Subject: Motorised curtain track, 2.1 m

We sell smart-home products under our own brand and want a mains-powered curtain track with its motor, for bedrooms and living rooms. It parts two curtains at the middle of a 2.1 m track. We expect to sell 50,000 a year, as kits that one fitter puts up on a ceiling.

It must move 40 kg of cloth in all, and open or close in 10 s or less. The box will say 1.2 N m output torque, 100 to 240 V, 31 W, IP20. Plan on four moves a day for ten years. In a bedroom it should stay under 40 dB(A) at 1 m.

People will also pull the cloth. A light tug should start the motor, and with the power off the curtains must still draw by hand. A 30 N sideways pull at the leading hook must leave nothing bent. When shut, the two curtains must overlap by at least 30 mm.

The hardware has to hide behind a pelmet. Apart from cord and aerial, it may hang no more than 135 mm below the ceiling and be no more than 65 mm wide across the track. The kit may weigh 2.5 kg, and no piece may be too long for a 600 mm carton. A failed motor must be exchanged from below with the curtains still hanging.

It takes our standard two-core cord with an IEC 60320 C7 connector, so there is no earth. It joins the home over Thread and also obeys our 433.92 MHz remotes. The ceiling screws are 3.5 x 25 mm countersunk wood screws.

Our contract manufacturer makes small appliances. It has presses, lathes, milling, gear cutting, welding, plastic and rubber moulding and a board assembly line. Its suppliers cast, forge, extrude, sinter, coil springs, plate and paint.

**Design reasoning**

**What 40 kg asks of the drive**

The cloth hangs on 18 runners and two driven carriers, so each takes 2 kg. Allowing a tenth of the weight for rolling and cloth drag, the pull is 40 x 9.81 x 0.1 = 39 N, taken as 40 N. Each carrier travels 808 mm, so 10 s means at least 81 mm/s. Ten years at four moves a day is 14,600 moves.

When open, half the cloth, about 200 N, is stacked at each end. That is the load case for rail and hangers.

**Main choices**

| Question | Taken | Alternative, and why it loses |
|---|---|---|
| Motor unit | 65 x 50 mm case under the track's end, supply board beside the motor | Slim upright tube with the 47 mm board under the motor: 119.5 + 47 = 166.5 mm, over the 135 allowed |
| Pull | Toothed belt, one carrier on each run | Smooth cord: 99 N over half a turn at friction 0.3 needs 63 N on the slack side, and slip loses the position |
| Reduction | Four spur stages, 63.2:1 | Worm at about 40% efficiency: 0.024 x 63.2 x 0.4 = 0.6 N m, half the rating |
| Hand drawing | Clutch after the gears | Fixed coupling: a hand at 0.3 m/s spins the rotor at 14,900 rpm, against 9,500 free, and feeds about 37 V into 24 V electronics |
| Rail | Four lengths of 520 mm | Three lengths of 693 mm do not fit the carton |

**From the rotor to the belt**

A brushed 24 V motor gives 0.024 N m at 6,300 rpm and 1.1 A. At 80% gear efficiency the output is 0.024 x 63.2 x 0.8 = 1.2 N m at 100 rpm. The 18-tooth belt wheel moves 76.5 mm a turn: 128 mm/s, and 1.2 / 0.0122 = 99 N. The bridge's 1.3 A limit caps the output at 1.5 N m, or 123 N.

The stages are 13/38, 12/39, 11/23 and 11/35 teeth, with modules 0.4, 0.5, 0.8 and 0.8. The motor's pinion lies a level below the second gear, because their tip circles overlap in plan. The first gear is acetal for quiet. At a 40 N pull its small teeth see about 17 MPa, but at the current limit 28 N / (3.5 x 0.5 x 0.3) = 53 MPa. It nears acetal's yield of about 65 MPa and stays open: tooth life at stall must be worked out, and wider teeth or steel used if it falls short. The later gears are sintered steel.

The clutch shaft runs in a 684 and a 695 bearing, the socket in a 6802, and each belt wheel in a 688 and a 695.

**Letting go of the cloth**

Two magnet rollers cling to a steel drag plate and lag behind a non-magnetic cam, which wedges them into grooves in the drum. A 45 degree reverse after each move frees them. If the power fails in mid-move they stay wedged, and the cloth must first be drawn on the way it was going. Before release the supply board must therefore be given enough stored charge to make the reverse after a cut as well; the capacitor's size has to be worked out, and it takes room beside the motor. The model still lacks this capacitor. At a stall each roller bears an estimated 118 N along a line, about 570 MPa. Magnets are brittle, and the sintered stainless of cam and drum is soft enough to dent, so their faces must be hardened or the rollers lengthened, and then this needs a life test.

A two-channel light fork reads 18 vanes on the drum, one for each 4.25 mm of belt. As it sits after the clutch, it sees a tug on the cloth and its direction. The end positions are learned from the stall current and then approached on a ramp, as the track has no buffers.

**Rail, hangers and the meeting edge**

The rail is 31 x 23 mm with 1.2 mm walls. Eight ceiling plates hold it, two to each length, at most 325 mm apart. With 200 N at mid-span and only the flanges counted (I = 2 x 27.6 x 10.9² = 6,560 mm⁴), the stress is 28 MPa and the sag 0.3 mm. The ceiling plates and their screws have still to be worked out for this load.

Splice sleeves pull both rails up to one roof, so their tracks come level. A wall about 0.5 mm behind the belt at each wheel stops its 1.2 mm teeth from jumping.

Both carriers' arms point toward the motor and are cranked 20 mm sideways. When the carriers meet, the far arm passes outside the near carrier, and the leading hooks overlap by 44 mm.

The idler end is drawn outward to tighten the belt. A stall can load it with 2 x 123 = 246 N, which its clamp holds by friction. An M3 screw at 0.6 N m gives about 1,000 N, and two faces at 0.15 hold 300 N. The margin is small, and the belt's own tension comes out of it. It leaves 27 N for each run; a tighter belt needs a second clamp screw. If the clamp slips, the housing reaches its stop after 2.75 mm.

**Keeping mains away from fingers and motor**

The C8 inlet's lugs and both mains wires, which are double insulated, lie in a duct of the frame. Its roof closes it toward the motor, and a moulded floor toward the control board, as the board's USB-C shell and aerial can be touched. Without the floor, only their sleeves and 4.4 mm of air would part the lugs from the board. It is 2 mm thick, in the 2.1 mm between frame and board, and its middle stands 0.8 mm up into the duct, which keeps it in place. Round its edge the way from a lug to the board is 4.4 + 1.8 = 6.2 mm. For reinforced insulation at 250 V, IEC 60335-1 asks 2 mm of thickness and, at pollution degree 2, 5 mm of creepage. Only the floor is that thick: the duct's roof has 1.8 mm, its walls and the deck 1.5, the insulating wall thins from 2 to 1.2, and the shell has 1.6 to 2 round the supply board. They must be thickened wherever no basic insulation backs them. The floor is slid in under the lugs before the frame goes on. The supply board stands behind an insulating wall, and the control board lies over the bottom plate. The motor, supply and encoder plugs have three, two and four ways, so none can change places. No cable reaches a moving part. The underside also has a setting button, a lamp, the wire aerial and a USB-C service socket.

**Making 50,000 a year**

| Pieces | Material | Process and what it asks |
|---|---|---|
| Shell, cap, bottom plate, frame, duct floor | PC-ABS V0 | Moulded; draft, rooted ribs |
| Head and idler bodies, covers | PC-ABS | Moulded; one slide forms each rail socket |
| Gearbox base, lid | PA6-GF30 | Moulded; stiff centres |
| First gear, socket, belt wheels, latch, release tab, carriers, anchors, runners, rollers | Acetal | Moulded |
| Light pipe; motor sleeve | PC; NBR | Moulded |
| Second, third and final gears | Sintered steel | Pressed in levels; the first two hardened |
| Cam, drum | Sintered stainless | Pressed; non-magnetic |
| Pinion; gear bushes | Brass; phosphor bronze | Turned, the pinion hobbed |
| Clutch shaft; drive and idler shafts | 42CrMo4; C45 | Turned, seats ground |
| Rails, splice sleeves | 6063-T6 | Extruded, sawn, powder coated |
| Ceiling plates, slot nuts, end clamps, hanger and nut plates | DC01 | Stamped, coated |
| Arms | C45 | Stamped, hardened, plated |
| Drag plate | Stainless 430 | Stamped; must be magnetic |
| Eyes; latch spring | Stainless 304; 301 | Bent; coiled |
| Boards | FR4 | Etched, soldered |

Motor, bearings, pins, magnets, belt, light fork, inlet, cord, connectors and screws are bought.

**Putting it up and changing the motor**

The gearbox is closed and run in as a unit, then screwed to the frame before shell and cap go on. The fitter slides the hanger nuts in while splicing the rails, then threads the belt and lays it in the carriers' anchors. The end housings slide over the loop and the wheels enter from below. Runners go in through a window in each neck. After tensioning, the track is screwed up.

The motor unit is pushed up last. The spline's pointed teeth find their way at any angle, and two sprung hooks latch. A 2 mm push on the tab releases the unit, and the curtains stay up.

**Check against the brief**

| Target | Verdict |
|---|---|
| 2.1 m track | Met as a nominal size: 2.08 m of rail, 2.23 m over the housings |
| 40 kg | 99 N against 40 N needed; drag to be tested, ceiling plates and their screws to be worked out |
| 10 s | Met: 6.3 s at rated speed, plus the ramps |
| 1.2 N m | To be tested: 1.21 N m if the gears reach 80% efficiency |
| 31 W | Met within the tolerance on a marked rating: at 85% supply efficiency the motor alone takes 24 x 1.1 / 0.85 = 31 W, and the 3.3 V circuits add up to 3.3 x 0.4 / 0.85 = 1.6 W. The sum, 32.6 W, is 5% over, and IEC 60335-1 allows a motor-operated appliance 20%, here 37.2 W. The 3.3 V converter's own loss comes on top, so the input is still to be measured, at 100 V too |
| 100 to 240 V, C7 cord, no earth | C8 inlet fitted; thin insulating walls to be thickened, then double insulation and supply to be tested |
| IP20 | Motor unit met without seals: its widest opening, the inlet's mouth, is 8.8 mm across against 12.5. The necks' 16 x 14.5 mm runner windows let a 12.5 mm ball in to the belt and need covers, which the model lacks |
| Ten years | To be tested: first gear, magnet rollers, cam and drum |
| 40 dB(A) | To be tested |
| Tug start | To be tested |
| Hand drawing, power off | To be tested after a finished move; missed after a cut in mid-move, until the cloth is first drawn on |
| 30 N sideways | Arm: 30 x 79 / 3.2 = 740 MPa, against a yield near 1,100; carrier to be tested |
| 30 mm overlap | Met: 44 mm |
| 135 mm drop | Met: 121 mm, over the aerial's grommet |
| 65 mm width | Met: 55 mm, over the ceiling plates |
| 2.5 kg | Met: 2.1 kg, estimated |
| 600 mm carton | Met: 520 mm |
| Exchange from below | Met: a 2 mm push frees the unit, and the cloth hangs on the rail |
| Thread and 433.92 MHz | To be tested: the wire aerial is fitted, both radios are only planned for the control board |
| Ceiling screws | Met: countersunk plates, two screws each |
| One fitter | To be tested: the joined track must be held up while its first plates are screwed on |

design.py (build123d, millimetres) builds the pieces and their assembly, and ends with product, the parts list, where each made piece names the folder of its shop programs. Its other words: bodies: what moves as one, the first standing still; joins: how the copies of a body hold; joints: a tree, each at 0 in the pose drawn; stops: copies that meet at the end of a range; couples: gears, screws, belts and cables; followers: pushed along until they touch; springs: their two ends; cables: drawn only; order: each copy with the way it comes from, and how far; show: about six seconds of the product at work; stands: false if it is held, hung or bolted down; mounted: what a wall, door or bench holds; pushed: stays until it is moved on; carries: the load of its use; yearly: how many are made in a year; spec: the ratings, loads, sizes and flows of such a product; drives: what moves each axis; tools: tool points with their payload. Part 1 of 3:

FILE: design.py
"""Compact curtain track drive: motor unit, drive head, 2.1 m belt track and two carriers that part at the centre."""
import math

from build123d import *


# Heights count from the motor's underside, x and y from its middle; the rail runs toward -y.
DRAFT, LONG_DRAFT, SHUT_DRAFT = 1, 0.5, 4  # the last where the halves of a mould shut on each other
ROOT_R, CORNER_R = 0.8, 1.1  # where the walls of a moulding meet its floor, and each other
SMALL_SCREW, SMALL_PILOT, SMALL_CLEAR = 2.2, 1.8, 2.5  # ST2.2 thread-forming screws
LARGE_SCREW, LARGE_PILOT = 2.9, 2.3  # ST2.9 thread-forming screws
M3, M3_CORE, M3_CLEAR = 3, 2.5, 3.4
STEEL_GRIPS, PLASTIC_GRIP = (0.008, 0.008, 0.011), 0.1  # interference on the ground bearing seats (m5), and on moulded hubs and pegs
END_PLAY, GROOVE_PLAY, CHAMFER = 0.3, 0.25, 0.3

# Case
CASE_W, CASE_L, CASE_H, CASE_R = 50, 65, 80, 7
CASE_WALL, RIM_WALL = 2, 1.5
CAP_H, CAP_INSET, CAP_WALL, CAP_TOP = 9.5, 2.2, 1.5, 1.8
CAP_Z = CASE_H + CAP_H
CORE_INSET = 2.4  # frame, gearbox base and lid
CORNERS = [(sx * 18.5, sy * 26) for sx in (-1, 1) for sy in (-1, 1)]
CORNER_BORE, CORNER_SEAT = 4.6, 80
LUG_T = 2
GATE_W, GATE_SINK, GATE_LIP = 5, 0.7, 0.6  # room for a gate's mark, and the lip that hides it
GATE_ROOM = 0.4  # added to the play beside an edge gate
OUT = (0, -8.5)  # axis of socket, clutch and drive wheel
SOCKET_HOLE = 17.5
LATCH_YS, LATCH_WINDOW = (-25, 19.5), (9, 4.6)
KEY_AT, KEY_POCKET, KEY_DEPTH, KEY_R = (16, 16.5), (10, 9.5), 4.5, 1

# Underside
PLATE_T, PLATE_INSET = 2, 1.65
INLET_AT, INLET_FACE, INLET_H, INLET_NOSE = (0, 21), (22, 12), 16.8, (20, 11)  # IEC 60320 C8
C8_PITCH, C8_PIN, C8_DEPTH = 8.6, 2.36, 15.5  # IEC 60320 C7 and C8
BUTTON_AT, BUTTON_HOLE = (12, -5.5), 4.2
LAMP_AT, LAMP_D, PIPE_COLLAR = (12, -14), 1.5, 3.5
AERIAL_AT, AERIAL_D, AERIAL_HOLE, GROMMET_HOLE, GROMMET_D, GROMMET_BORE = (14.5, 17), 1.2, 1.3, 4, 6.5, 1
USB_AT, USB_MOUTH = (-15, 5.5), (8.9, 3.2)  # USB Type-C receptacle
CORD_D, CONNECTOR_L = 3.8, 39
PLUG_AT, PLUG_L, PLUG_FACE = (-52.5, 45, -62), 29, (21, 15)
HANG = PLUG_FACE[1] / 2 - PLUG_AT[2]  # the motor's underside above the lowest piece

BOARD_T = 1.6
CONTROL_Z, CONTROL_W, CONTROL_L = 7.5, 43, 57
CONTROL_TOP = CONTROL_Z + BOARD_T
CONTROL_BAY = (24.6, 13)  # width and front edge of the bay round the inlet
PLATE_SCREWS, PLATE_PINS = [(-18.5, 13), (18.5, 25.5)], [(-18, -20), (18, -20)]
SUPPLY_JACK, MOTOR_JACK, ENCODER_JACK = (-17, 25.5), (-17, 19.5), (-15.8, 0.2)
JACK_PITCH, JACK_H, JACK_PLUG_H = 2, 6, 8  # JST PH
CAN_AT, CAN_ROOM, CAN_SINK = (-16.1, -13.2), 9, 0.8  # the bridge's 6.3 x 5.4 capacitor, and the dish under it
DECK_Z, DECK_T = 11.2, 1.5
DECK_TOP, DECK_SEAT, PLATE_PIN_TOP = DECK_Z + DECK_T, 11.8, DECK_Z - GATE_SINK
WEB_Y, WEB_T = -5.4, 2
POSTS, POST_D, POST_PILOT_L, POST_NOTCH = [(side * 19.4, WEB_Y) for side in (-1, 1)], 5.8, 12, 5.4
SUPPLY_Y, SUPPLY_W, SUPPLY_H = -9.5, 42.4, 47
MAINS_Z, MAINS_PADS, MAINS_WIRE = 15, (-3.3, 3.3), 2.4
DUCT_W, DUCT_WALL, DUCT_ROOF = 15, 1.5, 1.8  # covers the inlet and its leads
DUCT_FLOOR_T, DUCT_FLOOR_LAP, DUCT_FLOOR_RISE = 2, 2.3, 0.9  # the lap lies under the deck, and the middle rises into the duct
LOW_VOLT_X, LOW_VOLT_ZS = -15, (57, 54)  # plus, minus

MOTOR_Z, MOTOR_D, MOTOR_L, MOTOR_BOSS, MOTOR_SHAFT, MOTOR_PCD = 60, 31, 38, 10, 2.3, 17
SLEEVE_Z, SLEEVE_H, SLEEVE_T, SLEEVE_SQUEEZE, SLEEVE_BORE = 28, 8, 1.3, 0.2, 30.3
BASE_T, BASE_WALL = 2, 1.4
GEARBOX_FRONT = CORE_INSET + GATE_ROOM - CASE_L / 2  # stands back from the shell, for the gates' marks
FLOOR_Z = MOTOR_Z + BASE_T
LID_Z, LID_T, HOOD_Z = 73.9, 1.5, 77.8
LID_TOP = LID_Z + LID_T
LID_SCREWS = [(-18.5, -16), (18.5, 4)]
CABLE_NOTCH = (19, 5.8, 3)  # y, width and depth, in the left edge of base and lid
STAGES = [(0.4, 13, 38), (0.5, 12, 39), (0.8, 11, 23), (0.8, 11, 35)]  # module, pinion, wheel, from the motor on
SHIFT, BACKLASH = 0.3, 0.05  # pinions +, wheels -; each tooth is thinned by the backlash
BEARINGS_TO_MOTOR = (125, 58, 6, -136)  # directions from the output to the third, second and first gear and the motor
PINION_Z, PINION_H, PINION_BORE = 65.2, 4.2, MOTOR_SHAFT - 0.02  # a level below the second gear
GEAR_Z = [65.6, 70.3, 64.9]
GEAR_H = [(3.5, 7.5), (3.8, 3.5), (5.3, 3.5)]  # lower and upper row of teeth
FIRST_HUB = (8.4, 1)  # between the first gear's rows
FIRST_ROOT_RS = (0.15, 0.25)  # at the tooth roots of its wheel and its pinion
FINAL_Z, FINAL_H, FINAL_HUB = 65.1, 4.4, (8, 1.4)
PIN_D, PIN_LS, PIN_Z, PIN_BOSS, GEAR_BORE = 2.5, [20, 16, 16], [61, 65, 61], 5.6, 2.65
PIN_PLAY, PIN_SLOT = 0.05, 0.1  # in the lid: the third gear's pin has a round hole, the other two have slots that point to it
BUSH_SEAT, BUSH_GRIP, BUSH_BORE, BUSH_L = 3.5, 0.02, 2.55, 7  # in the two steel compound gears
B684, B695, B688, B6802 = (4, 9, 4, 5.6), (5, 13, 4, 7.6), (8, 16, 5, 10.6), (15, 24, 5, 17.9)  # bore, outside, width, inner ring
FOOT_BEARING_Z = 60.9
DRAG_W, DRAG_R, DRAG_HOLE, DRAG_T = 21, 9, 9, 0.5  # the steel plate that the clutch rollers cling to
DRAG_Z = LID_TOP - DRAG_T
CLUTCH_BEARING_Z = DRAG_Z - B695[2]
SHAFT_AF, HUB_GRIP = 4, 0.015
PILOT_BORE, PILOT_PLAY, PILOT_L = 4, 0.1, 2  # the clutch shaft's tip centres the socket and carries the drum clear of the lid
CAM_Z, CAM_H, CAM_R, CAM_AF = 75.7, 3.9, 9, 8
MAGNET_D, MAGNET_H = 5, 4  # the clutch rollers
DRUM_BORE, DRUM_D, DRUM_H, VANE_T = 20.4, 26.6, 4.2, 1.6  # the withdrawn rollers clear the bore by 1.2
GROOVE_R, GROOVE_W, GROOVE_FLANK = 11.6, 3.6, 35  # floor, its width, and the flanks' lean, which lifts a freed roller out
VANES, VANE_ROOT, VANE_TIP, FORK_BACK, FORK_TURN = 18, 14.6, 17.4, 21.2, 48
FORK_FRONT, FORK_W, FORK_PLAY, FORK_RIB = VANE_ROOT + 0.4, 6, 0.1, (1, 2.4, 1.2)  # rib: thickness, length and height
VANE_Z = CAM_Z + DRUM_H
DOGS, DOG_ROOT, DOG_TIP = 6, 4.2, 6.2
SOCKET_Z, SOCKET_FLANGE, SOCKET_FLOOR, SOCKET_TOP = VANE_Z + VANE_T, 0.9, 82.9, 89.2
SOCKET_BEARING_Z, SOCKET_RIM = SOCKET_Z + SOCKET_FLANGE, 17.5
SPLINE = (1, 10, 0.3, 25)  # module, teeth, shift, pressure angle
SPLINE_Z, SPLINE_CHAMFER = 83.2, 0.4
SHAFT_FUNNEL, SOCKET_FUNNEL = (2, 4.2), (2.2, 6.5)  # depth and end radius of the 90 degree grooves that point the teeth

# Drive head and idler end
HEAD_TOP, ROOF_T, HEAD_SWELL = 119, 1.8, 0.1
ROOF_Z = HEAD_TOP - ROOF_T
NECK_W, NECK_Z, NECK_END, NECK_BORE = 38, 92, -77, 34
NECK_ROOT = -CASE_L / 2 + CASE_WALL
NECK_WINDOW = (16, -52, -37.5)  # width, front and back; runners and nuts go in here
NECK_RIBS = ((101, NECK_END + 5), (109, NECK_END))  # height and front end of each rib
GUARD_T, GUARD_TOP, BRIDGE_T = 1.5, 99.5, 2  # all below the belt, so that its closed loop slides in
SEAT_XS, SEAT_PLAY = (11, 14), 0.15  # ribs under and over the rail
CLAMP_YS, CLAMP_W, CLAMP_L, CLAMP_T, CLAMP_RECESS, CLAMP_DROP, CLAMP_BEND = (-63, -66), 16, 12, 1.5, 0.9, 10, 1  # in head and idler
CLAMP_EYE, CLAMP_EYE_Z, CLAMP_RS = (3, 4.5), -6.5, (1, 4)
COVER_Z, COVER_T, COVER_PLAY, KEY_TIP = 89.8, 2, 0.3, CAP_Z - KEY_DEPTH + GATE_SINK
HEAD_SCREWS = [(sx * 17.6, sy * 25.1) for sx in (-1, 1) for sy in (-1, 1)]
IDLER_END, IDLER_GATE_X = 13, 8
IDLER_SCREWS = [(x, y + IDLER_END - CASE_L / 2 if y > 0 else y) for x, y in HEAD_SCREWS]
CUP_D, CUP_BORE, CUP_DEPTH, CUP_H, CUP_CLEAR = 8.4, 6.2, 2.6, 4.2, 3.5  # the covers' screw cups
CUP_SOCKET, CUP_SLOT = (6.1, 1.2), 0.6  # a round socket on one boss centres a cover, a slotted one on the opposite boss clocks it
GUIDE_R, GUIDE_T, GUIDE_Z = 13.05, 1.3, 99.5  # so close behind the belt that no tooth can jump
LOW_BEARING_Z, TOP_BEARING_Z, SEAT_WALL = 94, 112.2, 1.7
LATCH_Z, LATCH_T, LATCH_W, LATCH_TRAVEL, LATCH_BACK = 91.9, 2.2, 26.4, 2, 20
HOLD_DOWN_Z = LATCH_Z + 2 * LATCH_T + 0.2
HOOK_W, HOOK_T, HOOK_NOSE, HOOK_TIP = 8, 2.2, 1.3, 85
HOOK_LEDGE = CAP_Z - CAP_TOP - 0.25
LATCH_PEGS, PEG_D, PROP_HOLE = [(-3.2, -23.5), (3.2, -23.5)], 2.5, 3.6
TAB_W, TAB_Y, TAB_T, TAB_Z, TAB_END = 5.6, -38, 2, 84, -21
TAB_RIB, TAB_STOP = 2.4, -CASE_L / 2 - HEAD_SWELL  # the rib behind the tab stops on the head's wall
SPRING_D, SPRING_WIRE, SPRING_COILS, SPRING_FREE, SPRING_L = 4, 0.4, 8, 14, 10.4
SPRING_Z, SPRING_PEG = LATCH_Z + SPRING_D / 2, (2.4, 4, 2)  # width, length and height

# Rail
RAIL_W, RAIL_H, RAIL_Z, RAIL_R, RAIL_WALL, RAIL_SLOT = 31, 23, 94, 1.5, 1.2, 7.4
RAIL_TOP, TRACK_Z = RAIL_Z + RAIL_H, RAIL_Z + RAIL_WALL
RAIL_START, RAIL_L, RAILS = -53, 520, 4
CHAMBER_W, DIVIDER_T, DIVIDER_GAP, LEDGE_ZS = 15, 1, 4.8, (-7.5, 6.1)  # the ledges count from the belt's middle
TOP_SLOT, TOP_CHANNEL = 8, 3
SPLICE_L, SPLICE_WALL, SPLICE_PLAY, SPLICE_SLOT = 60, 1.2, 0.7, 12
SPLICE_ROOF, SPLICE_LIP_PLAY = 2.4, 0.5  # the roof lies on the rails, the lips pass under them
SPLICE_KEY, SPLICE_KEY_LEAN, SPLICE_KEY_R = (4, 2.4), 30, 0.4  # the key's neck and height, and the undercut of its flank
SPLICE_SCREWS, SPLICE_RIB = (-22, -8, 8, 22), (2.6, 8)  # in a rib on the window side
SET_SCREW_L, SET_SCREW_Z = 4, 21  # at the rail's top flange, where it is stiff
SPLICE_SIDE = RAIL_W / 2 + SPLICE_PLAY + SPLICE_WALL + SPLICE_RIB[0]
MOUNT_L, MOUNT_W, MOUNT_T, MOUNT_PITCH, MOUNT_HOLE, MOUNT_CSK, WOOD_HEAD = 55, 20, 2.5, 43, 4, 6.8, 7
MOUNT_FIRST, MOUNT_SECOND, MOUNTS = -96, -421, 8  # two on each rail
NUT_W, NUT_T, NUT_R = 13, 2, 1
COLLAR_D, COLLAR_H = M3 + NUT_T, 1  # drawn collars bring the threads to one diameter

# Belt
BELT_PITCH, BELT_W, BELT_Z, BELT_TEETH, WHEEL_TEETH = 4.25, 10, 106, 1040, 18
BELT_BACK, BELT_LAND, TOOTH_H, TOOTH_BASE, TOOTH_TIP = 0.5, 0.5, 1.2, 2.2, 1.4
BELT_R = WHEEL_TEETH * BELT_PITCH / (2 * math.pi)
SPAN = (BELT_TEETH - WHEEL_TEETH) * BELT_PITCH / 2
WHEEL_Z, WHEEL_H, WHEEL_BORE, WHEEL_FLANGE, WHEEL_HUB = LOW_BEARING_Z + B688[2], 12.5, 7, 12.7, 0.5
WHEEL_LEAD = (0.7, 1)  # chamfers of the flange and of the teeth's ends
ANCHOR_L, ANCHOR_H, ANCHOR_Y, TONGUE, TONGUE_GRIP = 22, 11.6, 3 * BELT_PITCH, (10, 3.2), 0.06

# Carriers and runners
STEM_W, STEM_TOP = 5.6, 110.6  # the stems end 1 under the chamber's roof
MORTISE_L, MORTISE_WALL = 14, 1.7  # the carrier's mortises for the anchors' tongues
TONGUE_END = 0.2 - MORTISE_L / 2
CARRIER_TEETH = (141, 369)  # belt pitches from the drive wheel
CARRIER_L, CARRIER_NOSE, CARRIER_AXLE, LUG_L, LUG_Z = 70, 103.5, 27, 30, 76.5
LUG_RIBS, LUG_RIB_T = 7, 2  # on both sides, they carry the arm's overhung load up into the stem
ARM_T, ARM_H, ARM_Z, ARM_BEND, ARM_CRANK, ARM_ANGLE = 1.5, 12, 81, 2.5, 20, 45
ARM_TAIL, ARM_KNEE, ARM_TIP, ARM_R = -33, 16, 95, 5.5
ARM_SCREWS, ARM_HOOKS, HOOK_HOLE, MIDDLE_HOLE = (-9, 9), (-26, 50, 88), 5, 6.5
HANGER_L, HANGER_H, HANGER_R, NUT_PLATE_L = 35, 11, 1.5, 27
ROLLER_D, ROLLER_W, ROLLER_HUB, ROLLER_PLAY, ROLLER_GROOVE = 9, 4, 0.3, 0.15, (4.4, 6.4, 2.5)  # groove: inside, outside, depth
AXLE_D, AXLE_L, AXLE_GRIP = 2, 12, 0.1
AXLE_Z, AXLE_HOLE, ROLLER_EDGE = TRACK_Z + ROLLER_D / 2, AXLE_D + 0.1, 0.5
ROLLER_X, ROLLER_SINK = STEM_W / 2 + ROLLER_PLAY, 0.4  # the hub lies below the rim, so that the gate's mark clears the rail
UPPER_AXLE_Z = RAIL_TOP - 2 * RAIL_WALL - TOP_CHANNEL - ROLLER_D / 2 - 0.2  # its rollers meet the chamber's roof when the arm's load tips the carrier
CARRIER_AXLES = [(-CARRIER_AXLE, AXLE_Z), (CARRIER_AXLE, AXLE_Z), (0, UPPER_AXLE_Z)]
RUNNERS, RUNNER_FIRST, RUNNER_STEP = 9, -81, 55.3
RUNNER_L, STEM_Z = 16, 84.5
BOW_D, BOW_BORE, BOW_L, BOW_Z, BOW_TOP = 16, 10, 8.5, 85.5, 88
EYE_WIRE, EYE_W, EYE_H, EYE_R = 1.2, 11, 12.5, 2.2  # along the wire's middle


def polar(radius, angle, about=(0, 0)):
    return about[0] + radius * math.cos(math.radians(angle)), about[1] + radius * math.sin(math.radians(angle))


# Gear axes, from the output back to the motor, each turned so that its teeth mesh
AXES, CLOCKS = [OUT], [0]
for (module, small, large), way in zip(STAGES[::-1], BEARINGS_TO_MOTOR):
    AXES.insert(0, polar(module * (small + large) / 2, way, AXES[0]))
    CLOCKS.insert(0, (way + 180 + 180 / small - (CLOCKS[0] - way) * large / small) % 360)
MOTOR_AT, GEAR_AT = AXES[0], AXES[1:4]
MOTOR_SCREWS = [polar(MOTOR_PCD / 2, turn, MOTOR_AT) for turn in (0, 180)]
RATIO = math.prod(large / small for _, small, large in STAGES)
# Engaged, each clutch roller lies in a corner of its groove, on a flat of the cam
IN_GROOVE = (GROOVE_R - MAGNET_D / 2, GROOVE_W / 2 - MAGNET_D / 2 * math.tan(math.radians(45 - GROOVE_FLANK / 2)))
MAGNET_R = math.hypot(*IN_GROOVE)
MAGNET_ANGLE = -math.degrees(math.acos((CAM_AF + MAGNET_D) / 2 / MAGNET_R))
DRUM_TURN = MAGNET_ANGLE - math.degrees(math.asin(IN_GROOVE[1] / MAGNET_R))
IDLER_Y = OUT[1] - SPAN
CARRIER_YS = [OUT[1] - k * BELT_PITCH for k in CARRIER_TEETH]
MIDDLE = RAIL_START - RAILS * RAIL_L / 2
RUNNER_YS = [RUNNER_FIRST - k * RUNNER_STEP for k in range(RUNNERS)]
RUNNER_YS += [sum(CARRIER_YS) - y for y in RUNNER_YS]
SPLICE_YS = [RAIL_START - k * RAIL_L for k in range(1, RAILS)]
MOUNT_YS = [MOUNT_FIRST, *(MOUNT_SECOND + 2 * k * (MIDDLE - MOUNT_SECOND) / (MOUNTS - 3) for k in range(MOUNTS - 2)), 2 * MIDDLE - MOUNT_FIRST]


# Sketches and features that many pieces share
def level(z):
    return Plane.XY.offset(z)


def oblong(width, length, radius=0, at=(0, 0)):
    with BuildSketch(mode=Mode.PRIVATE) as outline:
        with Locations(at):
            RectangleRounded(width, length, radius) if radius else Rectangle(width, length)
    return outline.sketch


def stadium(at, toward, width, travel):
    with BuildSketch(mode=Mode.PRIVATE) as outline:
        with Locations(at):
            SlotCenterToCenter(travel, width, math.degrees(math.atan2(toward[1] - at[1], toward[0] - at[0])))
    return outline.sketch


def between(x0, x1, y0, y1, radius=0):
    return oblong(abs(x1 - x0), abs(y1 - y0), radius, ((x0 + x1) / 2, (y0 + y1) / 2))


def case_outline(inset=0):
    return oblong(CASE_W - 2 * inset, CASE_L - 2 * inset, CASE_R - inset)


def polygon(points):
    face = Face(Wire.make_polygon(points))
    return face if face.normal_at().Z > 0 else Face(Wire.make_polygon(points[::-1]))


def sector(inner, outer, start, end, about=(0, 0)):
    with BuildSketch(mode=Mode.PRIVATE) as outline:
        with BuildLine():
            arcs = [CenterArc(about, radius, start, end - start) for radius in (outer, inner)]
            Line(arcs[0] @ 1, arcs[1] @ 1)
            Line(arcs[1] @ 0, arcs[0] @ 0)
        make_face()
    return outline.sketch


def prism(outline, z0, z1, draft=DRAFT, on=Plane.XY):
    """A sketch drawn from z0 to z1 of the plane; it narrows by the draft on its way."""
    face = outline.faces()[0]
    face = face if face.normal_at().Z > 0 else -face
    solid = Solid.extrude(face, (0, 0, abs(z1 - z0)))
    if draft:
        solid = solid.draft([wall for wall in solid.faces() if abs(wall.normal_at().Z) < 0.5], Plane.XY, draft)
    return on.location * Pos(0, 0, z0) * (solid if z1 > z0 else solid.mirror(Plane.XY))


def pad(outline, z0, z1, draft=DRAFT, on=Plane.XY, mode=Mode.ADD):
    add(prism(outline, z0, z1, draft, on), mode=mode)


def pocket(outline, z0, z1, draft=DRAFT, on=Plane.XY):
    pad(outline, z0, z1, draft, on, Mode.SUBTRACT)


def boss(places, d, z0, z1, draft=DRAFT, on=Plane.XY, mode=Mode.ADD):
    """Round bosses, d across at z0, that narrow by the draft toward z1."""
    height = abs(z1 - z0)
    for x, y in places:
        base = Plane(on.from_local_coords((x, y, z0)), x_dir=on.x_dir, z_dir=on.z_dir * (1 if z1 > z0 else -1))
        tip = d / 2 - height * math.tan(math.radians(draft))
        add(Solid.make_cone(d / 2, tip, height, base) if draft else Solid.make_cylinder(d / 2, height, base), mode=mode)


def bore(places, d, z0, z1, draft=0, on=Plane.XY):
    boss(places, d, z0, z1, draft, on, Mode.SUBTRACT)


def turned(profile):
    """Revolves (radius, z) corners about z."""
    with BuildSketch(Plane.XZ, mode=Mode.PRIVATE) as half:
        add(polygon(profile))
    revolve(half.sketch, Axis.Z)


def rims(part, z):
    return part.edges().filter_by_position(Axis.Z, z - 0.001, z + 0.001).filter_by(lambda e: e.bounding_box().size.Z < 0.001)


def blended(outline, *islands):
    """The outline less the islands that reach into it, with its sharp corners rounded."""
    face = outline.faces()[0].cut(*islands).faces().sort_by(SortBy.AREA)[-1]
    edges = face.outer_wire().order_edges()
    kinks = [a @ 1 for a, b in zip(edges, edges[1:] + edges[:1]) if (a % 1).get_angle(b % 0) > 1]
    return face.fillet_2d(CORNER_R, [face.vertices().sort_by_distance(kink)[0] for kink in kinks])


def basin(outline, z0, z1, draft=DRAFT, radius=ROOT_R):
    """The room of a pocket whose walls meet its floor, at z1, in a radius."""
    room = prism(outline, z0, z1, draft)
    return room.fillet(radius, rims(room, z1))


def rooted(outline, z0, z1, draft=DRAFT):
    """A wall or boss that stands on z0 with a radius round its root."""
    wall = prism(outline, z0, z1, draft)
    box, under = wall.bounding_box(), z0 - math.copysign(1, z1 - z0)
    floor = prism(between(box.min.X - 2, box.max.X + 2, box.min.Y - 2, box.max.Y + 2), z0, under, 0)
    both = wall.fuse(floor)
    return both.fillet(ROOT_R, rims(both, z0).filter_by(lambda edge: edge.distance_to(wall) < 0.001)).cut(floor)


def disc(d, at):
    return Face(Wire.make_circle(d / 2, Plane(at)))


def lead_in(places, d, z, way=-1, size=0.3):
    """The chamfered mouth of a bore that starts at z."""
    bore(places, d + 2 * size, z, z + way * 1.5 * size, 45)


def locating_slot(at, toward, width, travel, mouth, floor):
    """Holds a pin sideways only, and leaves its distance from the round fit free; with a lead-in."""
    pocket(stadium(at, toward, width, travel), mouth, floor, 0)
    pocket(stadium(at, toward, width + 2 * CHAMFER, travel), mouth, mouth + math.copysign(1.5 * CHAMFER, floor - mouth), 45)


def bearing_seat(size, mouth, floor):
    """On the output's axis; its draft gives the outer ring a light press, and the next piece shuts the bearing in."""
    bore([OUT], size[1], mouth, floor, LONG_DRAFT)
    lead_in([OUT], size[1], mouth, math.copysign(1, floor - mouth))


def tip_radius(module, teeth, shift):
    return module * (teeth / 2 + 1 + shift)


def gear(module, teeth, shift, pressure=20, thin=BACKLASH, room=0):
    """Involute teeth, one of them on +x; room widens the outline into a spline's socket."""
    angle = math.radians(pressure)
    pitch = module * teeth / 2
    base, tip, root = pitch * math.cos(angle), tip_radius(module, teeth, shift) + room, pitch - (1.25 - shift) * module + room
    thick = module * (math.pi / 2 + 2 * shift * math.tan(angle)) - thin

    def half(radius):
        roll = math.acos(base / max(radius, base))
        return math.degrees(thick / (2 * pitch) + math.tan(angle) - angle - math.tan(roll) + roll)

    foot = max(base, root)
    flank = [foot, (foot + tip) / 2, tip]
    edges = []
    for k in range(teeth):
        mid, step = k * 360 / teeth, 360 / teeth
        rise, fall = [polar(r, mid - half(r)) for r in flank], [polar(r, mid + half(r)) for r in flank[::-1]]
        roots = [polar(root, mid + half(root)), polar(root, mid + step - half(root))]
        edges += [Edge.make_three_point_arc(*rise), Edge.make_line(rise[2], fall[0]), Edge.make_three_point_arc(*fall), Edge.make_line(*roots)]
        if foot > root:
            edges += [Edge.make_line(fall[2], roots[0]), Edge.make_line(roots[1], polar(foot, mid + step - half(foot)))]
    return Face(Wire(edges))


def pinion_teeth(stage):
    return gear(STAGES[stage][0], STAGES[stage][1], SHIFT)


def wheel_teeth(stage):
    return gear(STAGES[stage][0], STAGES[stage][2], -SHIFT)


def round_roots(teeth, radius):
    """The toothed outline with a radius at the foot of each flank."""
    return teeth.fillet_2d(radius, teeth.vertices().group_by(lambda corner: math.hypot(corner.X, corner.Y))[0])


def funnels(depth, start, end, z, way, turn=0):
    """A 90 degree groove along each tooth space of the spline, sunk from z the given way; it leaves the teeth with pointed ends."""
    groove = prism(polygon([(0, z + way * depth), (-depth - 1, z - way), (depth + 1, z - way)]), start, end, 0, Plane.YZ)
    for k in range(SPLINE[1]):
        add(Rot(0, 0, turn + k * 360 / SPLINE[1]) * groove, mode=Mode.SUBTRACT)


def castle(count, root, tip, share=0.5):
    """Straight-sided teeth round a disc, one of them on +x."""
    step, edges = 360 / count, []
    for k in range(count):
        a, b, c = (k - share / 2) * step, (k + share / 2) * step, (k + 1 - share / 2) * step
        edges += [Edge.make_line(polar(root, a), polar(tip, a)), Edge.make_three_point_arc(*(polar(tip, t) for t in (a, (a + b) / 2, b))),
                  Edge.make_line(polar(tip, b), polar(root, b)), Edge.make_three_point_arc(*(polar(root, t) for t in (b, (b + c) / 2, c)))]
    return Face(Wire(edges))


def two_flats(d, across):
    with BuildSketch(mode=Mode.PRIVATE) as outline:
        Circle(d / 2)
        Rectangle(d + 1, across, mode=Mode.INTERSECT)
    return outline.sketch


def corner_block(x, y, reach):
    """Fills the case's corner behind a screw."""
    sx, sy = math.copysign(1, x), math.copysign(1, y)
    return between(x - sx * reach, x + sx * 3 * reach, y - sy * reach, y + sy * 3 * reach, reach)


def board_grooves(z0, z1):
    for side in (-1, 1):
        guide = between(side * (SUPPLY_W / 2 - 1.2), side * (CASE_W / 2 - CORE_INSET - 0.15), SUPPLY_Y + 1.5, SUPPLY_Y - BOARD_T - 1.5)
        add(rooted(guide, z0, z1, LONG_DRAFT) & prism(case_outline(CORE_INSET), z0, z1, 0))
        pocket(between(0, side * (SUPPLY_W / 2 + GROOVE_PLAY), SUPPLY_Y + GROOVE_PLAY, SUPPLY_Y - BOARD_T - GROOVE_PLAY), z1, z0, LONG_DRAFT)


def cable_notch():
    y, width, depth = CABLE_NOTCH
    return between(-CASE_W / 2 - 2, -CASE_W / 2 + CORE_INSET + depth, y - width / 2, y + width / 2, 1)


def post_notch(x, y, margin=0):
    """Leaves a post's screw outside the gear case."""
    width = POST_NOTCH + 2 * margin
    return oblong(width + 8, width, width / 2 - 0.1, (x + math.copysign(4, x), y))


# Motor unit
def make_shell():
    with BuildPart() as shell:
        with BuildSketch():
            RectangleRounded(CASE_W, CASE_L, CASE_R)
        extrude(amount=CASE_H)
        fillet(rims(shell, 0), 0.6)
        chamfer(rims(shell, CASE_H), 0.2)
        pocket(case_outline(RIM_WALL), 0, LID_TOP, LONG_DRAFT)
        pocket(case_outline(CASE_WALL), CASE_H, LID_TOP, LONG_DRAFT)
        with BuildSketch(level(LID_TOP)):  # lugs that the cap screws clamp
            add([corner_block(x, y, 3.4) for x, y in CORNERS])
            add(case_outline(1), mode=Mode.INTERSECT)
        extrude(amount=LUG_T)
        bore(CORNERS, SMALL_CLEAR, LID_TOP, LID_TOP + LUG_T)
    return shell.part


def hood_notch(reach=6):
    """Clears the lid's hood in the cap's skirt."""
    return prism(oblong(20, reach, 0, (GEAR_AT[1][0], CASE_L / 2 - 6 + reach / 2)), LID_TOP + LUG_T, CASE_H - 0.4, 0)


def make_cap():
    foot, ceiling = LID_TOP + LUG_T, CAP_Z - CAP_TOP
    seat_top = SOCKET_BEARING_Z + B6802[2] + END_PLAY / 2
    with BuildPart() as cap:
        pad(case_outline(CAP_INSET), foot, CAP_Z)
        fillet(rims(cap, CAP_Z), 0.5)
        outside = cap.part
        add(basin(blended(case_outline(CAP_INSET + CAP_WALL), *(corner_block(x, y, 3.5) for x, y in CORNERS)), foot, ceiling), mode=Mode.SUBTRACT)
        add(rooted(oblong(KEY_POCKET[0] + 5, KEY_POCKET[1] + 3.4, KEY_R + CAP_WALL, (KEY_AT[0] + 1, KEY_AT[1] + 0.2)), ceiling, CAP_Z - KEY_DEPTH - CAP_WALL))
        add(outside, mode=Mode.INTERSECT)
        add(rooted(disc(B6802[1] + 3.2, OUT), ceiling, SOCKET_BEARING_Z))  # it slips over the 6802 bearing, which centres the cap
        bore([OUT], B6802[1] + 0.12, SOCKET_BEARING_Z, seat_top, LONG_DRAFT)
        lead_in([OUT], B6802[1] + 0.12, SOCKET_BEARING_Z, 1, 0.5)
        bore([OUT], B6802[1] - 3, seat_top, ceiling)
        bore([OUT], SOCKET_HOLE, ceiling, CAP_Z)
        bore(CORNERS, CORNER_BORE, CAP_Z, CORNER_SEAT, LONG_DRAFT)
        bore(CORNERS, SMALL_CLEAR, foot, CORNER_SEAT)
        add(basin(oblong(*KEY_POCKET, KEY_R, KEY_AT), CAP_Z, CAP_Z - KEY_DEPTH), mode=Mode.SUBTRACT)
        for y in LATCH_YS:
            pocket(oblong(*LATCH_WINDOW, 0.3, (0, y)), CAP_Z, ceiling - ROOT_R, 0)
        nose_room = prism(case_outline(CAP_INSET + CAP_WALL), foot, ceiling) & prism(between(-LATCH_WINDOW[0] / 2, LATCH_WINDOW[0] / 2, -CASE_L / 2, LATCH_YS[0]), foot, ceiling, 0)
        add(nose_room, mode=Mode.SUBTRACT)  # the front hook bears on the flat right up to the wall
        add(hood_notch(), mode=Mode.SUBTRACT)
    return cap.part


def make_bottom_plate():
    with BuildPart() as plate:
        pad(case_outline(PLATE_INSET), 0, PLATE_T + 3)
        pocket(case_outline(PLATE_INSET + 1.4), PLATE_T + 3, PLATE_T)
        boss(PLATE_SCREWS, 5, PLATE_T, CONTROL_Z)
        bore(PLATE_SCREWS, SMALL_PILOT, CONTROL_Z, PLATE_T - 0.5, LONG_DRAFT)
        boss(PLATE_PINS, 3.6, PLATE_T, CONTROL_Z)
        boss(PLATE_PINS, 2, CONTROL_Z, PLATE_PIN_TOP, 0)
        pocket(oblong(INLET_FACE[0] + 0.3, INLET_FACE[1] + 0.3, 0.6, INLET_AT), 0, PLATE_T, 0)
        with BuildSketch():
            with Locations(USB_AT):
                SlotOverall(USB_MOUTH[0] + 0.4, USB_MOUTH[1] + 0.4)
            for at, d in ((BUTTON_AT, BUTTON_HOLE), (LAMP_AT, LAMP_D), (AERIAL_AT, GROMMET_HOLE)):
                with Locations(at):
                    Circle(d / 2)
        extrude(amount=PLATE_T, mode=Mode.SUBTRACT)
        pocket(oblong(GROMMET_D + 3.3, GROMMET_D + 0.3, 1, (AERIAL_AT[0] - 1.5, AERIAL_AT[1])), PLATE_T, 1, 0)  # thins the plate for the grommet
        bore([CAN_AT], CAN_ROOM, PLATE_T, PLATE_T - CAN_SINK, 45)  # clears the control board's tallest part
    return plate.part


def make_light_pipe():
    with BuildPart() as pipe:
        boss([(0, 0)], LAMP_D + PLASTIC_GRIP / 2, 0, PLATE_T, 0)
        boss([(0, 0)], PIPE_COLLAR, PLATE_T, PLATE_T + 1, 0)
        boss([(0, 0)], 2.2, PLATE_T + 1, CONTROL_Z - 1.2, 2)
        chamfer(rims(pipe, 0), 0.15)
    return pipe.part


def inlet_plan(wall):
    return oblong(INLET_NOSE[0] + 0.4 + 2 * wall, INLET_NOSE[1] + 0.4 + 2 * wall, 1 + wall, INLET_AT)


def duct_plan():
    with BuildSketch(mode=Mode.PRIVATE) as outline:
        add(inlet_plan(DUCT_WALL))
        add(between(-DUCT_W / 2 - DUCT_WALL, DUCT_W / 2 + DUCT_WALL, WEB_Y, INLET_AT[1]))
    return outline.sketch


def mains_duct():
    """The room for the inlet, its lugs and their leads; it is open below, and leads through the insulating wall."""
    mouth = between(-DUCT_W / 2, DUCT_W / 2, WEB_Y - WEB_T / 2 - ROOT_R - 0.4, WEB_Y + WEB_T)
    leads = basin(between(-DUCT_W / 2, DUCT_W / 2, WEB_Y, INLET_AT[1]), DECK_Z, INLET_H)
    return prism(inlet_plan(0), DECK_Z, INLET_H) + leads + prism(mouth, DECK_Z, INLET_H, SHUT_DRAFT)


def make_frame():
    cradle = MOTOR_D / 2 + SLEEVE_T - SLEEVE_SQUEEZE - 0.1
    with BuildPart() as frame:
        pad(case_outline(CORE_INSET), DECK_Z, DECK_TOP, 0)
        add(rooted(oblong(CASE_W - 2 * CORE_INSET, WEB_T, 0, (0, WEB_Y)), DECK_TOP, MOTOR_Z, LONG_DRAFT))  # insulating wall
        add(rooted(duct_plan(), DECK_TOP, INLET_H + DUCT_ROOF))  # shuts the mains off from the motor, and stiffens the deck
        fillet(rims(frame, INLET_H + DUCT_ROOF).filter_by(Axis.X).sort_by(Axis.Y)[0], ROOT_R)
        with BuildSketch(mode=Mode.PRIVATE) as struts:  # they cradle the motor, and pass the push on the inlet to the gearbox
            add(between(MOTOR_AT[0] + cradle, MOTOR_AT[0] + cradle + WEB_T, WEB_Y, MOTOR_AT[1]))
            for start, end in ((0, 66), (114, 143)):
                add(sector(cradle, cradle + WEB_T, start, end, MOTOR_AT))
        for strut in struts.faces():
            add(rooted(strut, DECK_TOP, MOTOR_Z, LONG_DRAFT))
        add(rooted(sector(cradle, cradle + 1.7, 188, 207, MOTOR_AT), DECK_TOP, SLEEVE_Z + SLEEVE_H, LONG_DRAFT))
        add(rooted(between(MOTOR_AT[0] - cradle, -DUCT_W / 2 - 0.5, 6.5, 8), DECK_TOP, INLET_H + DUCT_ROOF))  # rib of the short cradle
        add([rooted(disc(POST_D, post), DECK_TOP, MOTOR_Z, LONG_DRAFT) for post in POSTS])
        board_grooves(DECK_TOP, DECK_TOP + 10)
        pad(case_outline(CORE_INSET), DECK_Z, MOTOR_Z, 0, mode=Mode.INTERSECT)
        boss(PLATE_SCREWS, 6.8, DECK_Z, CONTROL_TOP, 20)
        boss(PLATE_PINS, 5, DECK_Z, CONTROL_TOP, 0)
        bore(PLATE_SCREWS, CORNER_BORE, DECK_TOP + ROOT_R, DECK_SEAT, DRAFT)
        bore(POSTS, POST_D - 2.4, DECK_Z, MOTOR_Z - POST_PILOT_L, LONG_DRAFT)
        bore(POSTS, SMALL_PILOT, MOTOR_Z, MOTOR_Z - POST_PILOT_L, LONG_DRAFT)
        bore(PLATE_SCREWS, SMALL_CLEAR, CONTROL_TOP, DECK_TOP)
        bore(PLATE_PINS, 2.2, CONTROL_TOP, DECK_Z)
        with BuildSketch(level(DECK_Z)):  # ways for the three plugs
            add(between(-CASE_W / 2, -13.3, MOTOR_JACK[1] - 3, CASE_L / 2, 1))
            add(between(-CASE_W / 2, -12.6, MOTOR_JACK[1] - 3, MOTOR_JACK[1] + 2.7, 0.5))
            add(between(-CASE_W / 2, -10.3, ENCODER_JACK[1] - 2.6, ENCODER_JACK[1] + 2.6, 0.5))
        extrude(amount=DECK_T + ROOT_R, mode=Mode.SUBTRACT)
        add(mains_duct(), mode=Mode.SUBTRACT)
        pocket(oblong(3.4, 2 * WEB_T, 0, (LOW_VOLT_X, WEB_Y)), MOTOR_Z, LOW_VOLT_ZS[1] - 2)
    return frame.part


def make_duct_floor():
    """Shuts the mains duct off from the control board, on which it lies."""
    side, front, back = DUCT_W / 2, WEB_Y - WEB_T / 2 - ROOT_R - 0.4, INLET_AT[1] - INLET_FACE[1] / 2 - 0.2
    rim = CONTROL_TOP + DUCT_FLOOR_T
    with BuildPart() as floor:
        pad(between(-side - DUCT_FLOOR_LAP, side + DUCT_FLOOR_LAP, front - DUCT_FLOOR_LAP, back, 0.5), CONTROL_TOP, rim)
        pad(between(0.2 - side, side - 0.2, front + 0.2, back - 0.3, 0.5), rim, rim + DUCT_FLOOR_RISE)
        pocket(between(2.1 - side, side - 2.1, front + 2.1, back - 2.2, 0.5), CONTROL_TOP, CONTROL_TOP + DUCT_FLOOR_RISE)  # keeps the wall even
    return floor.part


def make_motor_sleeve():
    with BuildPart() as sleeve:
        with BuildSketch():
            Circle(MOTOR_D / 2 + SLEEVE_T)
        extrude(amount=SLEEVE_H)
        chamfer(rims(sleeve, 0), 0.5)
        bore([(0, 0)], SLEEVE_BORE, 0, SLEEVE_H)
    return sleeve.part


def gearbox_outline(inset=0):
    side = CASE_W / 2 - CORE_INSET - inset
    return between(-side, side, GEARBOX_FRONT + inset, CASE_L / 2 - CORE_INSET - inset, CASE_R - CORE_INSET - inset)


def gear_room():
    """Inside the base's wall, which runs round the screw bosses and the notches."""
    bosses = [corner_block(x, y, 2.5) for x, y in CORNERS] + [oblong(10, 5, 2.4, (x + math.copysign(2.5, x), y)) for x, y in LID_SCREWS]
    y, width, depth = CABLE_NOTCH
    cable = between(-CASE_W / 2, CORE_INSET + depth + BASE_WALL - CASE_W / 2, y - width / 2 - BASE_WALL, CASE_L / 2, 1.5)
    return blended(gearbox_outline(BASE_WALL + 0.1), *bosses, cable, *(post_notch(*post, BASE_WALL) for post in POSTS))


def make_gearbox_base():
    with BuildPart() as base:
        pad(gearbox_outline(), MOTOR_Z, LID_Z, LONG_DRAFT)
        add(basin(gear_room(), LID_Z, FLOOR_Z, LONG_DRAFT), mode=Mode.SUBTRACT)
        pocket(cable_notch(), LID_Z, MOTOR_Z, LONG_DRAFT)
        for post in POSTS:
            pocket(post_notch(*post), LID_Z, FLOOR_Z, LONG_DRAFT)
        board_grooves(MOTOR_Z, MOTOR_Z - 5)
        for at, gear_z, pin_z in zip(GEAR_AT, GEAR_Z, PIN_Z):
            add(rooted(disc(PIN_BOSS, at), FLOOR_Z, gear_z - 0.1))
            bore([at], PIN_D - 0.03, gear_z, pin_z)
            lead_in([at], PIN_D, gear_z - 0.1)
        bore([GEAR_AT[1]], 3.2, MOTOR_Z, PIN_Z[1] - 1.2, DRAFT)
        seat_top = FOOT_BEARING_Z + B684[2] - 0.2
        add(rooted(disc(B684[1] + 2 * SEAT_WALL, OUT), FLOOR_Z, seat_top))
        bearing_seat(B684, seat_top, FOOT_BEARING_Z)
        bore([OUT], B684[1] - 2.4, MOTOR_Z, FOOT_BEARING_Z)
        bore([MOTOR_AT], MOTOR_BOSS + 0.1, MOTOR_Z, FLOOR_Z + ROOT_R)
        lead_in([MOTOR_AT], MOTOR_BOSS + 0.1, MOTOR_Z, 1)
        bore(MOTOR_SCREWS, 2.8, MOTOR_Z, FLOOR_Z)
        bore(POSTS, SMALL_CLEAR, MOTOR_Z, FLOOR_Z)
        bore(CORNERS + LID_SCREWS, SMALL_PILOT, LID_Z, FLOOR_Z + 1, LONG_DRAFT)
    return base.part


def make_gearbox_lid():
    rooms = [tip_radius(*STAGES[1][:2], SHIFT) + 0.6, tip_radius(STAGES[1][0], STAGES[1][2], -SHIFT) + 0.6]
    pin_tops = [z + length for z, length in zip(PIN_Z, PIN_LS)]
    with BuildPart() as lid:
        pad(gearbox_outline(), LID_Z, LID_TOP, 0)
        for at, room in zip(GEAR_AT, rooms):  # hood over the second mesh
            boss([at], 2 * (room + BASE_WALL), LID_TOP, HOOD_Z + LID_T)
        for at, top in zip(GEAR_AT, pin_tops):
            boss([at], PIN_BOSS + 0.2, LID_TOP, top + 1.4)
        for at, room in zip(GEAR_AT, rooms):
            bore([at], 2 * room, LID_Z, HOOD_Z, DRAFT)
        for at, top in zip(GEAR_AT[:2], pin_tops):
            locating_slot(at, GEAR_AT[2], PIN_D + PIN_PLAY, PIN_SLOT, HOOD_Z, top + 0.2)
        bore([GEAR_AT[2]], PIN_D + PIN_PLAY, LID_Z, pin_tops[2] + 0.2)
        lead_in([GEAR_AT[2]], PIN_D + PIN_PLAY, LID_Z, 1)
        boss([OUT], B695[1] + 3, LID_Z, CLUTCH_BEARING_Z - 1)
        pocket(oblong(DRAG_W - PLASTIC_GRIP, DRAG_W - PLASTIC_GRIP, DRAG_R - PLASTIC_GRIP / 2, OUT), LID_TOP, DRAG_Z, 0)
        for face, way in ((-FORK_FRONT, 1), (-FORK_BACK, -1)):  # two ribs keep the light fork from turning on its screw
            rib = oblong(*FORK_RIB[:2], 0.4, (face + way * (FORK_PLAY + FORK_RIB[0] / 2), (FORK_RIB[1] - FORK_W) / 2))
            pad(Pos(OUT) * Rot(0, 0, FORK_TURN) * rib, LID_TOP, LID_TOP + FORK_RIB[2])
        bearing_seat(B695, DRAG_Z, CLUTCH_BEARING_Z)
        bore([OUT], FINAL_HUB[0] + 1.5, CLUTCH_BEARING_Z, CLUTCH_BEARING_Z - 1)
        bore(CORNERS + LID_SCREWS, SMALL_CLEAR, LID_Z, LID_TOP)
        for notch in (cable_notch(), *(post_notch(*post) for post in POSTS)):
            pocket(notch, LID_Z, LID_TOP, 0)
    return lid.part


def make_drag_plate():
    with BuildPart() as plate:
        with BuildSketch():
            RectangleRounded(DRAG_W, DRAG_W, DRAG_R)
            Circle(DRAG_HOLE / 2, mode=Mode.SUBTRACT)
        extrude(amount=DRAG_T)
    return plate.part


def make_pinion():
    with BuildPart() as pinion:
        extrude(pinion_teeth(0), PINION_H, dir=(0, 0, 1))
        bore([(0, 0)], PINION_BORE, 0, PINION_H)
        lead_in([(0, 0)], PINION_BORE, 0, 1)
    return pinion.part


def compound_gear(lower, upper, heights, hole):
    with BuildPart() as compound:
        pad(lower, 0, heights[0], 0)
        pad(upper, heights[0], sum(heights), 0)
        bore([(0, 0)], hole, 0, sum(heights))
    return compound.part


def make_first_gear():
    low, high = GEAR_H[0][0], GEAR_H[0][0] + FIRST_HUB[1]
    with BuildPart() as compound:
        pad(round_roots(wheel_teeth(0), FIRST_ROOT_RS[0]), 0, low, 0)
        boss([(0, 0)], FIRST_HUB[0], low, high)
        pad(round_roots(pinion_teeth(1), FIRST_ROOT_RS[1]), high, high + GEAR_H[0][1], 0)
        bore([(0, 0)], GEAR_BORE, 0, high + GEAR_H[0][1])
    return compound.part


def make_second_gear(hole=BUSH_SEAT):
    return compound_gear(pinion_teeth(2), wheel_teeth(1), GEAR_H[1], hole)


def make_third_gear(hole=BUSH_SEAT):
    return compound_gear(pinion_teeth(3), wheel_teeth(2), GEAR_H[2], hole)


BUSH_R = (BUSH_SEAT + BUSH_GRIP) / 2
BUSH_PROFILE = [(BUSH_R - 0.15, BUSH_L), (BUSH_R, BUSH_L - 0.3), (BUSH_R, 0)]


def make_gear_bush():
    with BuildPart() as bush:
        turned([(BUSH_BORE / 2, BUSH_L), *BUSH_PROFILE, (BUSH_BORE / 2, 0)])
    return bush.part


def make_final_gear():
    with BuildPart() as wheel:
        extrude(wheel_teeth(3), FINAL_H, dir=(0, 0, 1))
        boss([(0, 0)], FINAL_HUB[0], FINAL_H, FINAL_H + FINAL_HUB[1], 0)
        pocket(two_flats(B695[0] - HUB_GRIP, SHAFT_AF - HUB_GRIP), 0, FINAL_H + FINAL_HUB[1], 0)
    return wheel.part


CLUTCH_SHOULDER = CAM_Z + CAM_H - FOOT_BEARING_Z
CLUTCH_SHAFT_L, PILOT_R = CLUTCH_SHOULDER + PILOT_L, (PILOT_BORE - PILOT_PLAY) / 2
CLUTCH_JOURNAL = (FINAL_Z + FINAL_H + FINAL_HUB[1] - FOOT_BEARING_Z, CAM_Z - FOOT_BEARING_Z)
SEAT_684, SEAT_695, SEAT_688 = [(size[0] + grip) / 2 for size, grip in zip((B684, B695, B688), STEEL_GRIPS)]  # radii
CLUTCH_PROFILE = [(SEAT_684 - CHAMFER, 0), (SEAT_684, CHAMFER), (SEAT_684, B684[2]), (SEAT_695, B684[2]),
                  (SEAT_695, CLUTCH_SHOULDER - CHAMFER), (SEAT_695 - CHAMFER, CLUTCH_SHOULDER), (PILOT_R, CLUTCH_SHOULDER),
                  (PILOT_R, CLUTCH_SHAFT_L - CHAMFER), (PILOT_R - CHAMFER, CLUTCH_SHAFT_L)]


def make_clutch_shaft():
    with BuildPart() as shaft:
        turned([(0, 0), *CLUTCH_PROFILE, (0, CLUTCH_SHAFT_L)])
        for side in (-1, 1):  # flats for the final gear and the cam
            flat = between(-4, 4, side * SHAFT_AF / 2, side * 4)
            pocket(flat, B684[2], CLUTCH_JOURNAL[0], 0)
            pocket(flat, CLUTCH_JOURNAL[1], CLUTCH_SHOULDER, 0)
    return shaft.part


def make_cam():
    with BuildPart() as cam:
        with BuildSketch() as outline:
            add(two_flats(2 * CAM_R, CAM_AF), rotation=90)
            fillet(outline.vertices(), 0.5)
            add(two_flats(B695[0] - HUB_GRIP, SHAFT_AF - HUB_GRIP), mode=Mode.SUBTRACT)
        extrude(amount=CAM_H)
    return cam.part

def make_drum():
    mouth = GROOVE_W / 2 + MAGNET_D * math.tan(math.radians(GROOVE_FLANK))
    groove = polygon([(GROOVE_R - MAGNET_D, -mouth), (GROOVE_R, -GROOVE_W / 2), (GROOVE_R, GROOVE_W / 2), (GROOVE_R - MAGNET_D, mouth)])
    with BuildPart() as drum:
        with BuildSketch():
            Circle(DRUM_D / 2)
            Circle(DRUM_BORE / 2, mode=Mode.SUBTRACT)
            with PolarLocations(0, 2):  # grooves that take the rollers
                add(groove, mode=Mode.SUBTRACT)
        extrude(amount=DRUM_H)
        with BuildSketch(level(DRUM_H)):
            add(castle(VANES, VANE_ROOT, VANE_TIP))
            add(castle(DOGS, DOG_ROOT, DOG_TIP), mode=Mode.SUBTRACT)
        extrude(amount=VANE_T)
    return drum.part


def make_socket():
    top, floor = SOCKET_TOP - SOCKET_Z, SOCKET_FLOOR - SOCKET_Z
    with BuildPart() as socket:
        boss([(0, 0)], SOCKET_RIM, 0, SOCKET_FLANGE, 0)
        boss([(0, 0)], B6802[0] + PLASTIC_GRIP, SOCKET_FLANGE, top, 0)
        chamfer(rims(socket, top), CHAMFER)
        pad(castle(DOGS, DOG_ROOT + PLASTIC_GRIP / 2, DOG_TIP + PLASTIC_GRIP / 2), 0, -VANE_T + 0.1, 0)  # dogs in the drum
        pocket(gear(*SPLINE, thin=-0.15, room=0.12), floor, top, 0)
        funnels(SOCKET_FUNNEL[0], 0, SOCKET_FUNNEL[1], top, -1)
        bore([(0, 0)], PILOT_BORE, -VANE_T + 0.1, FOOT_BEARING_Z + CLUTCH_SHAFT_L - SOCKET_Z)
    return socket.part


def make_control_board():
    with BuildPart() as board:
        with BuildSketch():  # seen from the parts' side, which faces down
            RectangleRounded(CONTROL_W, CONTROL_L, 3)
            add(between(-CONTROL_BAY[0] / 2, CONTROL_BAY[0] / 2, CONTROL_BAY[1], CONTROL_L, 1), mode=Mode.SUBTRACT)
            for places, d in ((PLATE_SCREWS, SMALL_CLEAR), (PLATE_PINS, 2.2), ([AERIAL_AT], AERIAL_HOLE)):
                with Locations(*[(-x, y) for x, y in places]):
                    Circle(d / 2, mode=Mode.SUBTRACT)
        extrude(amount=BOARD_T)
    return board.part


def make_supply_board():
    with BuildPart() as board:
        with BuildSketch():
            Rectangle(SUPPLY_W, SUPPLY_H, align=(Align.CENTER, Align.MIN))
        extrude(amount=BOARD_T)
    return board.part


# Drive head and idler end
ALONG = Plane.XZ  # sketches across the rail; its z is -y
SIDE = Plane.YZ  # sketches along the rail; its z is x


def neck_bore():
    """The room for the rail's end, drawn out toward -y."""
    return prism(between(-NECK_BORE / 2, NECK_BORE / 2, RAIL_Z - 0.45, RAIL_TOP + 0.4, 0.5), -NECK_END, -NECK_ROOT - 0.6, LONG_DRAFT, ALONG)


def neck_opening():
    """The window in the neck's floor and the slot that leads to it."""
    with BuildSketch(mode=Mode.PRIVATE) as outline:
        add(between(-NECK_WINDOW[0] / 2, NECK_WINDOW[0] / 2, *NECK_WINDOW[1:], 0.5))
        add(between(-RAIL_SLOT / 2, RAIL_SLOT / 2, NECK_END - 1, NECK_WINDOW[1] + 1))
    return prism(outline.sketch, NECK_Z, RAIL_Z)


def tab_slot():
    return prism(between(-TAB_W / 2 - 0.3, TAB_W / 2 + 0.3, TAB_Y, TAB_STOP), NECK_Z, RAIL_Z, 0)


def clamp_pocket(k, play, top):
    return prism(oblong(CLAMP_W + 0.8, CLAMP_L + play, 0.3, (0, CLAMP_YS[k])), NECK_Z, top)


def clamp_window():
    """The idler's clamp lies in it and bears on the rail itself: the belt's pull goes into its edge, and no plastic is squeezed."""
    return clamp_pocket(1, 0.2, RAIL_Z)


def neck_features():
    root = NECK_ROOT + 0.6
    pad(between(-NECK_W / 2, NECK_W / 2, NECK_END - 0.1, NECK_ROOT), NECK_Z, HEAD_TOP, LONG_DRAFT)
    pocket(between(-NECK_W, NECK_W, NECK_END - 1, NECK_END + 0.2), NECK_Z, HEAD_TOP, 0)
    add(neck_bore(), mode=Mode.SUBTRACT)
    for side in (-1, 1):
        for z, front in NECK_RIBS:  # ribs that centre the rail and stop its end
            pad(between(side * (RAIL_W / 2 - RAIL_WALL - 0.5), side * (NECK_BORE / 2 + 1.2), z - 1.1, z + 1.1), -root, -front, LONG_DRAFT, ALONG)
            pocket(between(0, side * (RAIL_W / 2 + 0.3), z - 2, z + 2), -NECK_END, -RAIL_START, LONG_DRAFT, ALONG)
        guard = between(side * NECK_WINDOW[0] / 2, side * (NECK_WINDOW[0] / 2 + GUARD_T), NECK_Z + 0.5, GUARD_TOP)
        pad(guard, -root, -RAIL_START, LONG_DRAFT, ALONG)  # low wall beside the window
        inner_seat = (RAIL_SLOT / 2, RAIL_SLOT / 2 + 3)
        for xs, z, depth in ((inner_seat, RAIL_Z, -0.6), (SEAT_XS, RAIL_Z, -0.6), (SEAT_XS, RAIL_TOP + SEAT_PLAY, 0.6)):  # the rail's seats, with lead-ins
            seat = polygon([(NECK_END + 0.5, z + depth), (NECK_END + 2.5, z), (root, z), (root, z + depth)])
            pad(seat, side * xs[0], side * xs[1], 0, SIDE)
    add(neck_opening(), mode=Mode.SUBTRACT)


def wheel_room(screws, screw_z, ribs):
    """Guide wall with its ribs, bearing seat and screw bosses under the roof of either end; nothing stands inside the belt's loop."""
    for angle, reach in ribs:
        add(rooted(Pos(*OUT) * Rot(0, 0, angle) * between(GUIDE_R + 1, reach, -0.7, 0.7), ROOF_Z, GUIDE_Z + 4, LONG_DRAFT))
    with BuildSketch(mode=Mode.PRIVATE) as guide:
        add(sector(GUIDE_R, GUIDE_R + GUIDE_T + 0.2, 0, 180, OUT))
        add([between(side * GUIDE_R, side * (GUIDE_R + GUIDE_T + 0.2), OUT[1], OUT[1] - 12) for side in (-1, 1)])
    add(rooted(guide.sketch, ROOF_Z, GUIDE_Z, LONG_DRAFT))
    add(rooted(disc(B695[1] + 2 * SEAT_WALL, OUT), ROOF_Z, TOP_BEARING_Z))
    bearing_seat(B695, TOP_BEARING_Z, TOP_BEARING_Z + B695[2] + END_PLAY)
    bore([OUT], B695[1] - 3, TOP_BEARING_Z + B695[2], ROOF_Z)
    add([rooted(disc(6.4, screw), ROOF_Z, screw_z, LONG_DRAFT) for screw in screws])
    bore(screws, LARGE_PILOT, screw_z, screw_z + 9.5, LONG_DRAFT)
    bore(screws, 3.6, HEAD_TOP, screw_z + 11, LONG_DRAFT)


def head_room():
    return basin(case_outline(CASE_WALL), CASE_H, ROOF_Z, LONG_DRAFT)


def make_head_body():
    with BuildPart() as head:
        for end in (CASE_H, HEAD_TOP):  # parts at the neck's underside
            pad(case_outline(-HEAD_SWELL), NECK_Z, end, LONG_DRAFT)
        chamfer(rims(head, CASE_H), 0.2)
        neck_features()
        add([clamp_pocket(0, 0.8, NECK_Z + CLAMP_RECESS), tab_slot()], mode=Mode.SUBTRACT)
        bridge = between(-NECK_WINDOW[0] / 2 - 0.5, NECK_WINDOW[0] / 2 + 0.5, HOLD_DOWN_Z, HOLD_DOWN_Z + BRIDGE_T)
        pad(bridge, -NECK_ROOT - 0.6, 0.3 - TAB_Y, LONG_DRAFT, ALONG)  # holds the tab down, and keeps a runner off it
        add(head_room(), mode=Mode.SUBTRACT)
        relief = between(-GATE_W / 2, GATE_W / 2, CASE_L / 2 - CASE_WALL - 1, CASE_L / 2 - GATE_LIP, 0.5)
        pocket(relief, CASE_H, CASE_H + GATE_SINK)  # clears the gate's mark on the shell's rim
        wheel_room(HEAD_SCREWS, COVER_Z + CUP_H, ((0, 23.6), (40, 30.3), (140, 30.3), (180, 23.6)))
        pad(between(-0.75, 0.75, OUT[1] + GUIDE_R + 0.6, CASE_L / 2 - 1.4), ROOF_Z, HOLD_DOWN_Z, LONG_DRAFT)  # holds latch and spring down
        bore([(0, LATCH_PEGS[0][1])], PROP_HOLE, HEAD_TOP, ROOF_Z)  # a pin through it backs the tab while the latch is pressed on
    return head.part


def cover_features(screws, z, thickness):
    seat_top = LOW_BEARING_Z + B688[2] - 0.2
    boss([OUT], B688[1] + 2 * SEAT_WALL, z + thickness, seat_top)
    bearing_seat(B688, seat_top, LOW_BEARING_Z)
    centre, *plain, clock = screws
    mouth = z + CUP_H + CUP_SOCKET[1]
    boss(plain, CUP_D, z + thickness, z + CUP_H)
    boss([centre], CUP_D, z + thickness, mouth)
    bore([centre], CUP_SOCKET[0], mouth, z + CUP_H)
    lead_in([centre], CUP_SOCKET[0], mouth)
    pad(stadium(clock, centre, CUP_D, CUP_SLOT), z + thickness, mouth)
    locating_slot(clock, centre, CUP_SOCKET[0], CUP_SLOT, mouth, z + CUP_H)
    bore(screws, CUP_BORE, z, z + CUP_DEPTH, DRAFT)
    bore(screws, CUP_CLEAR, z + CUP_DEPTH, z + CUP_H)
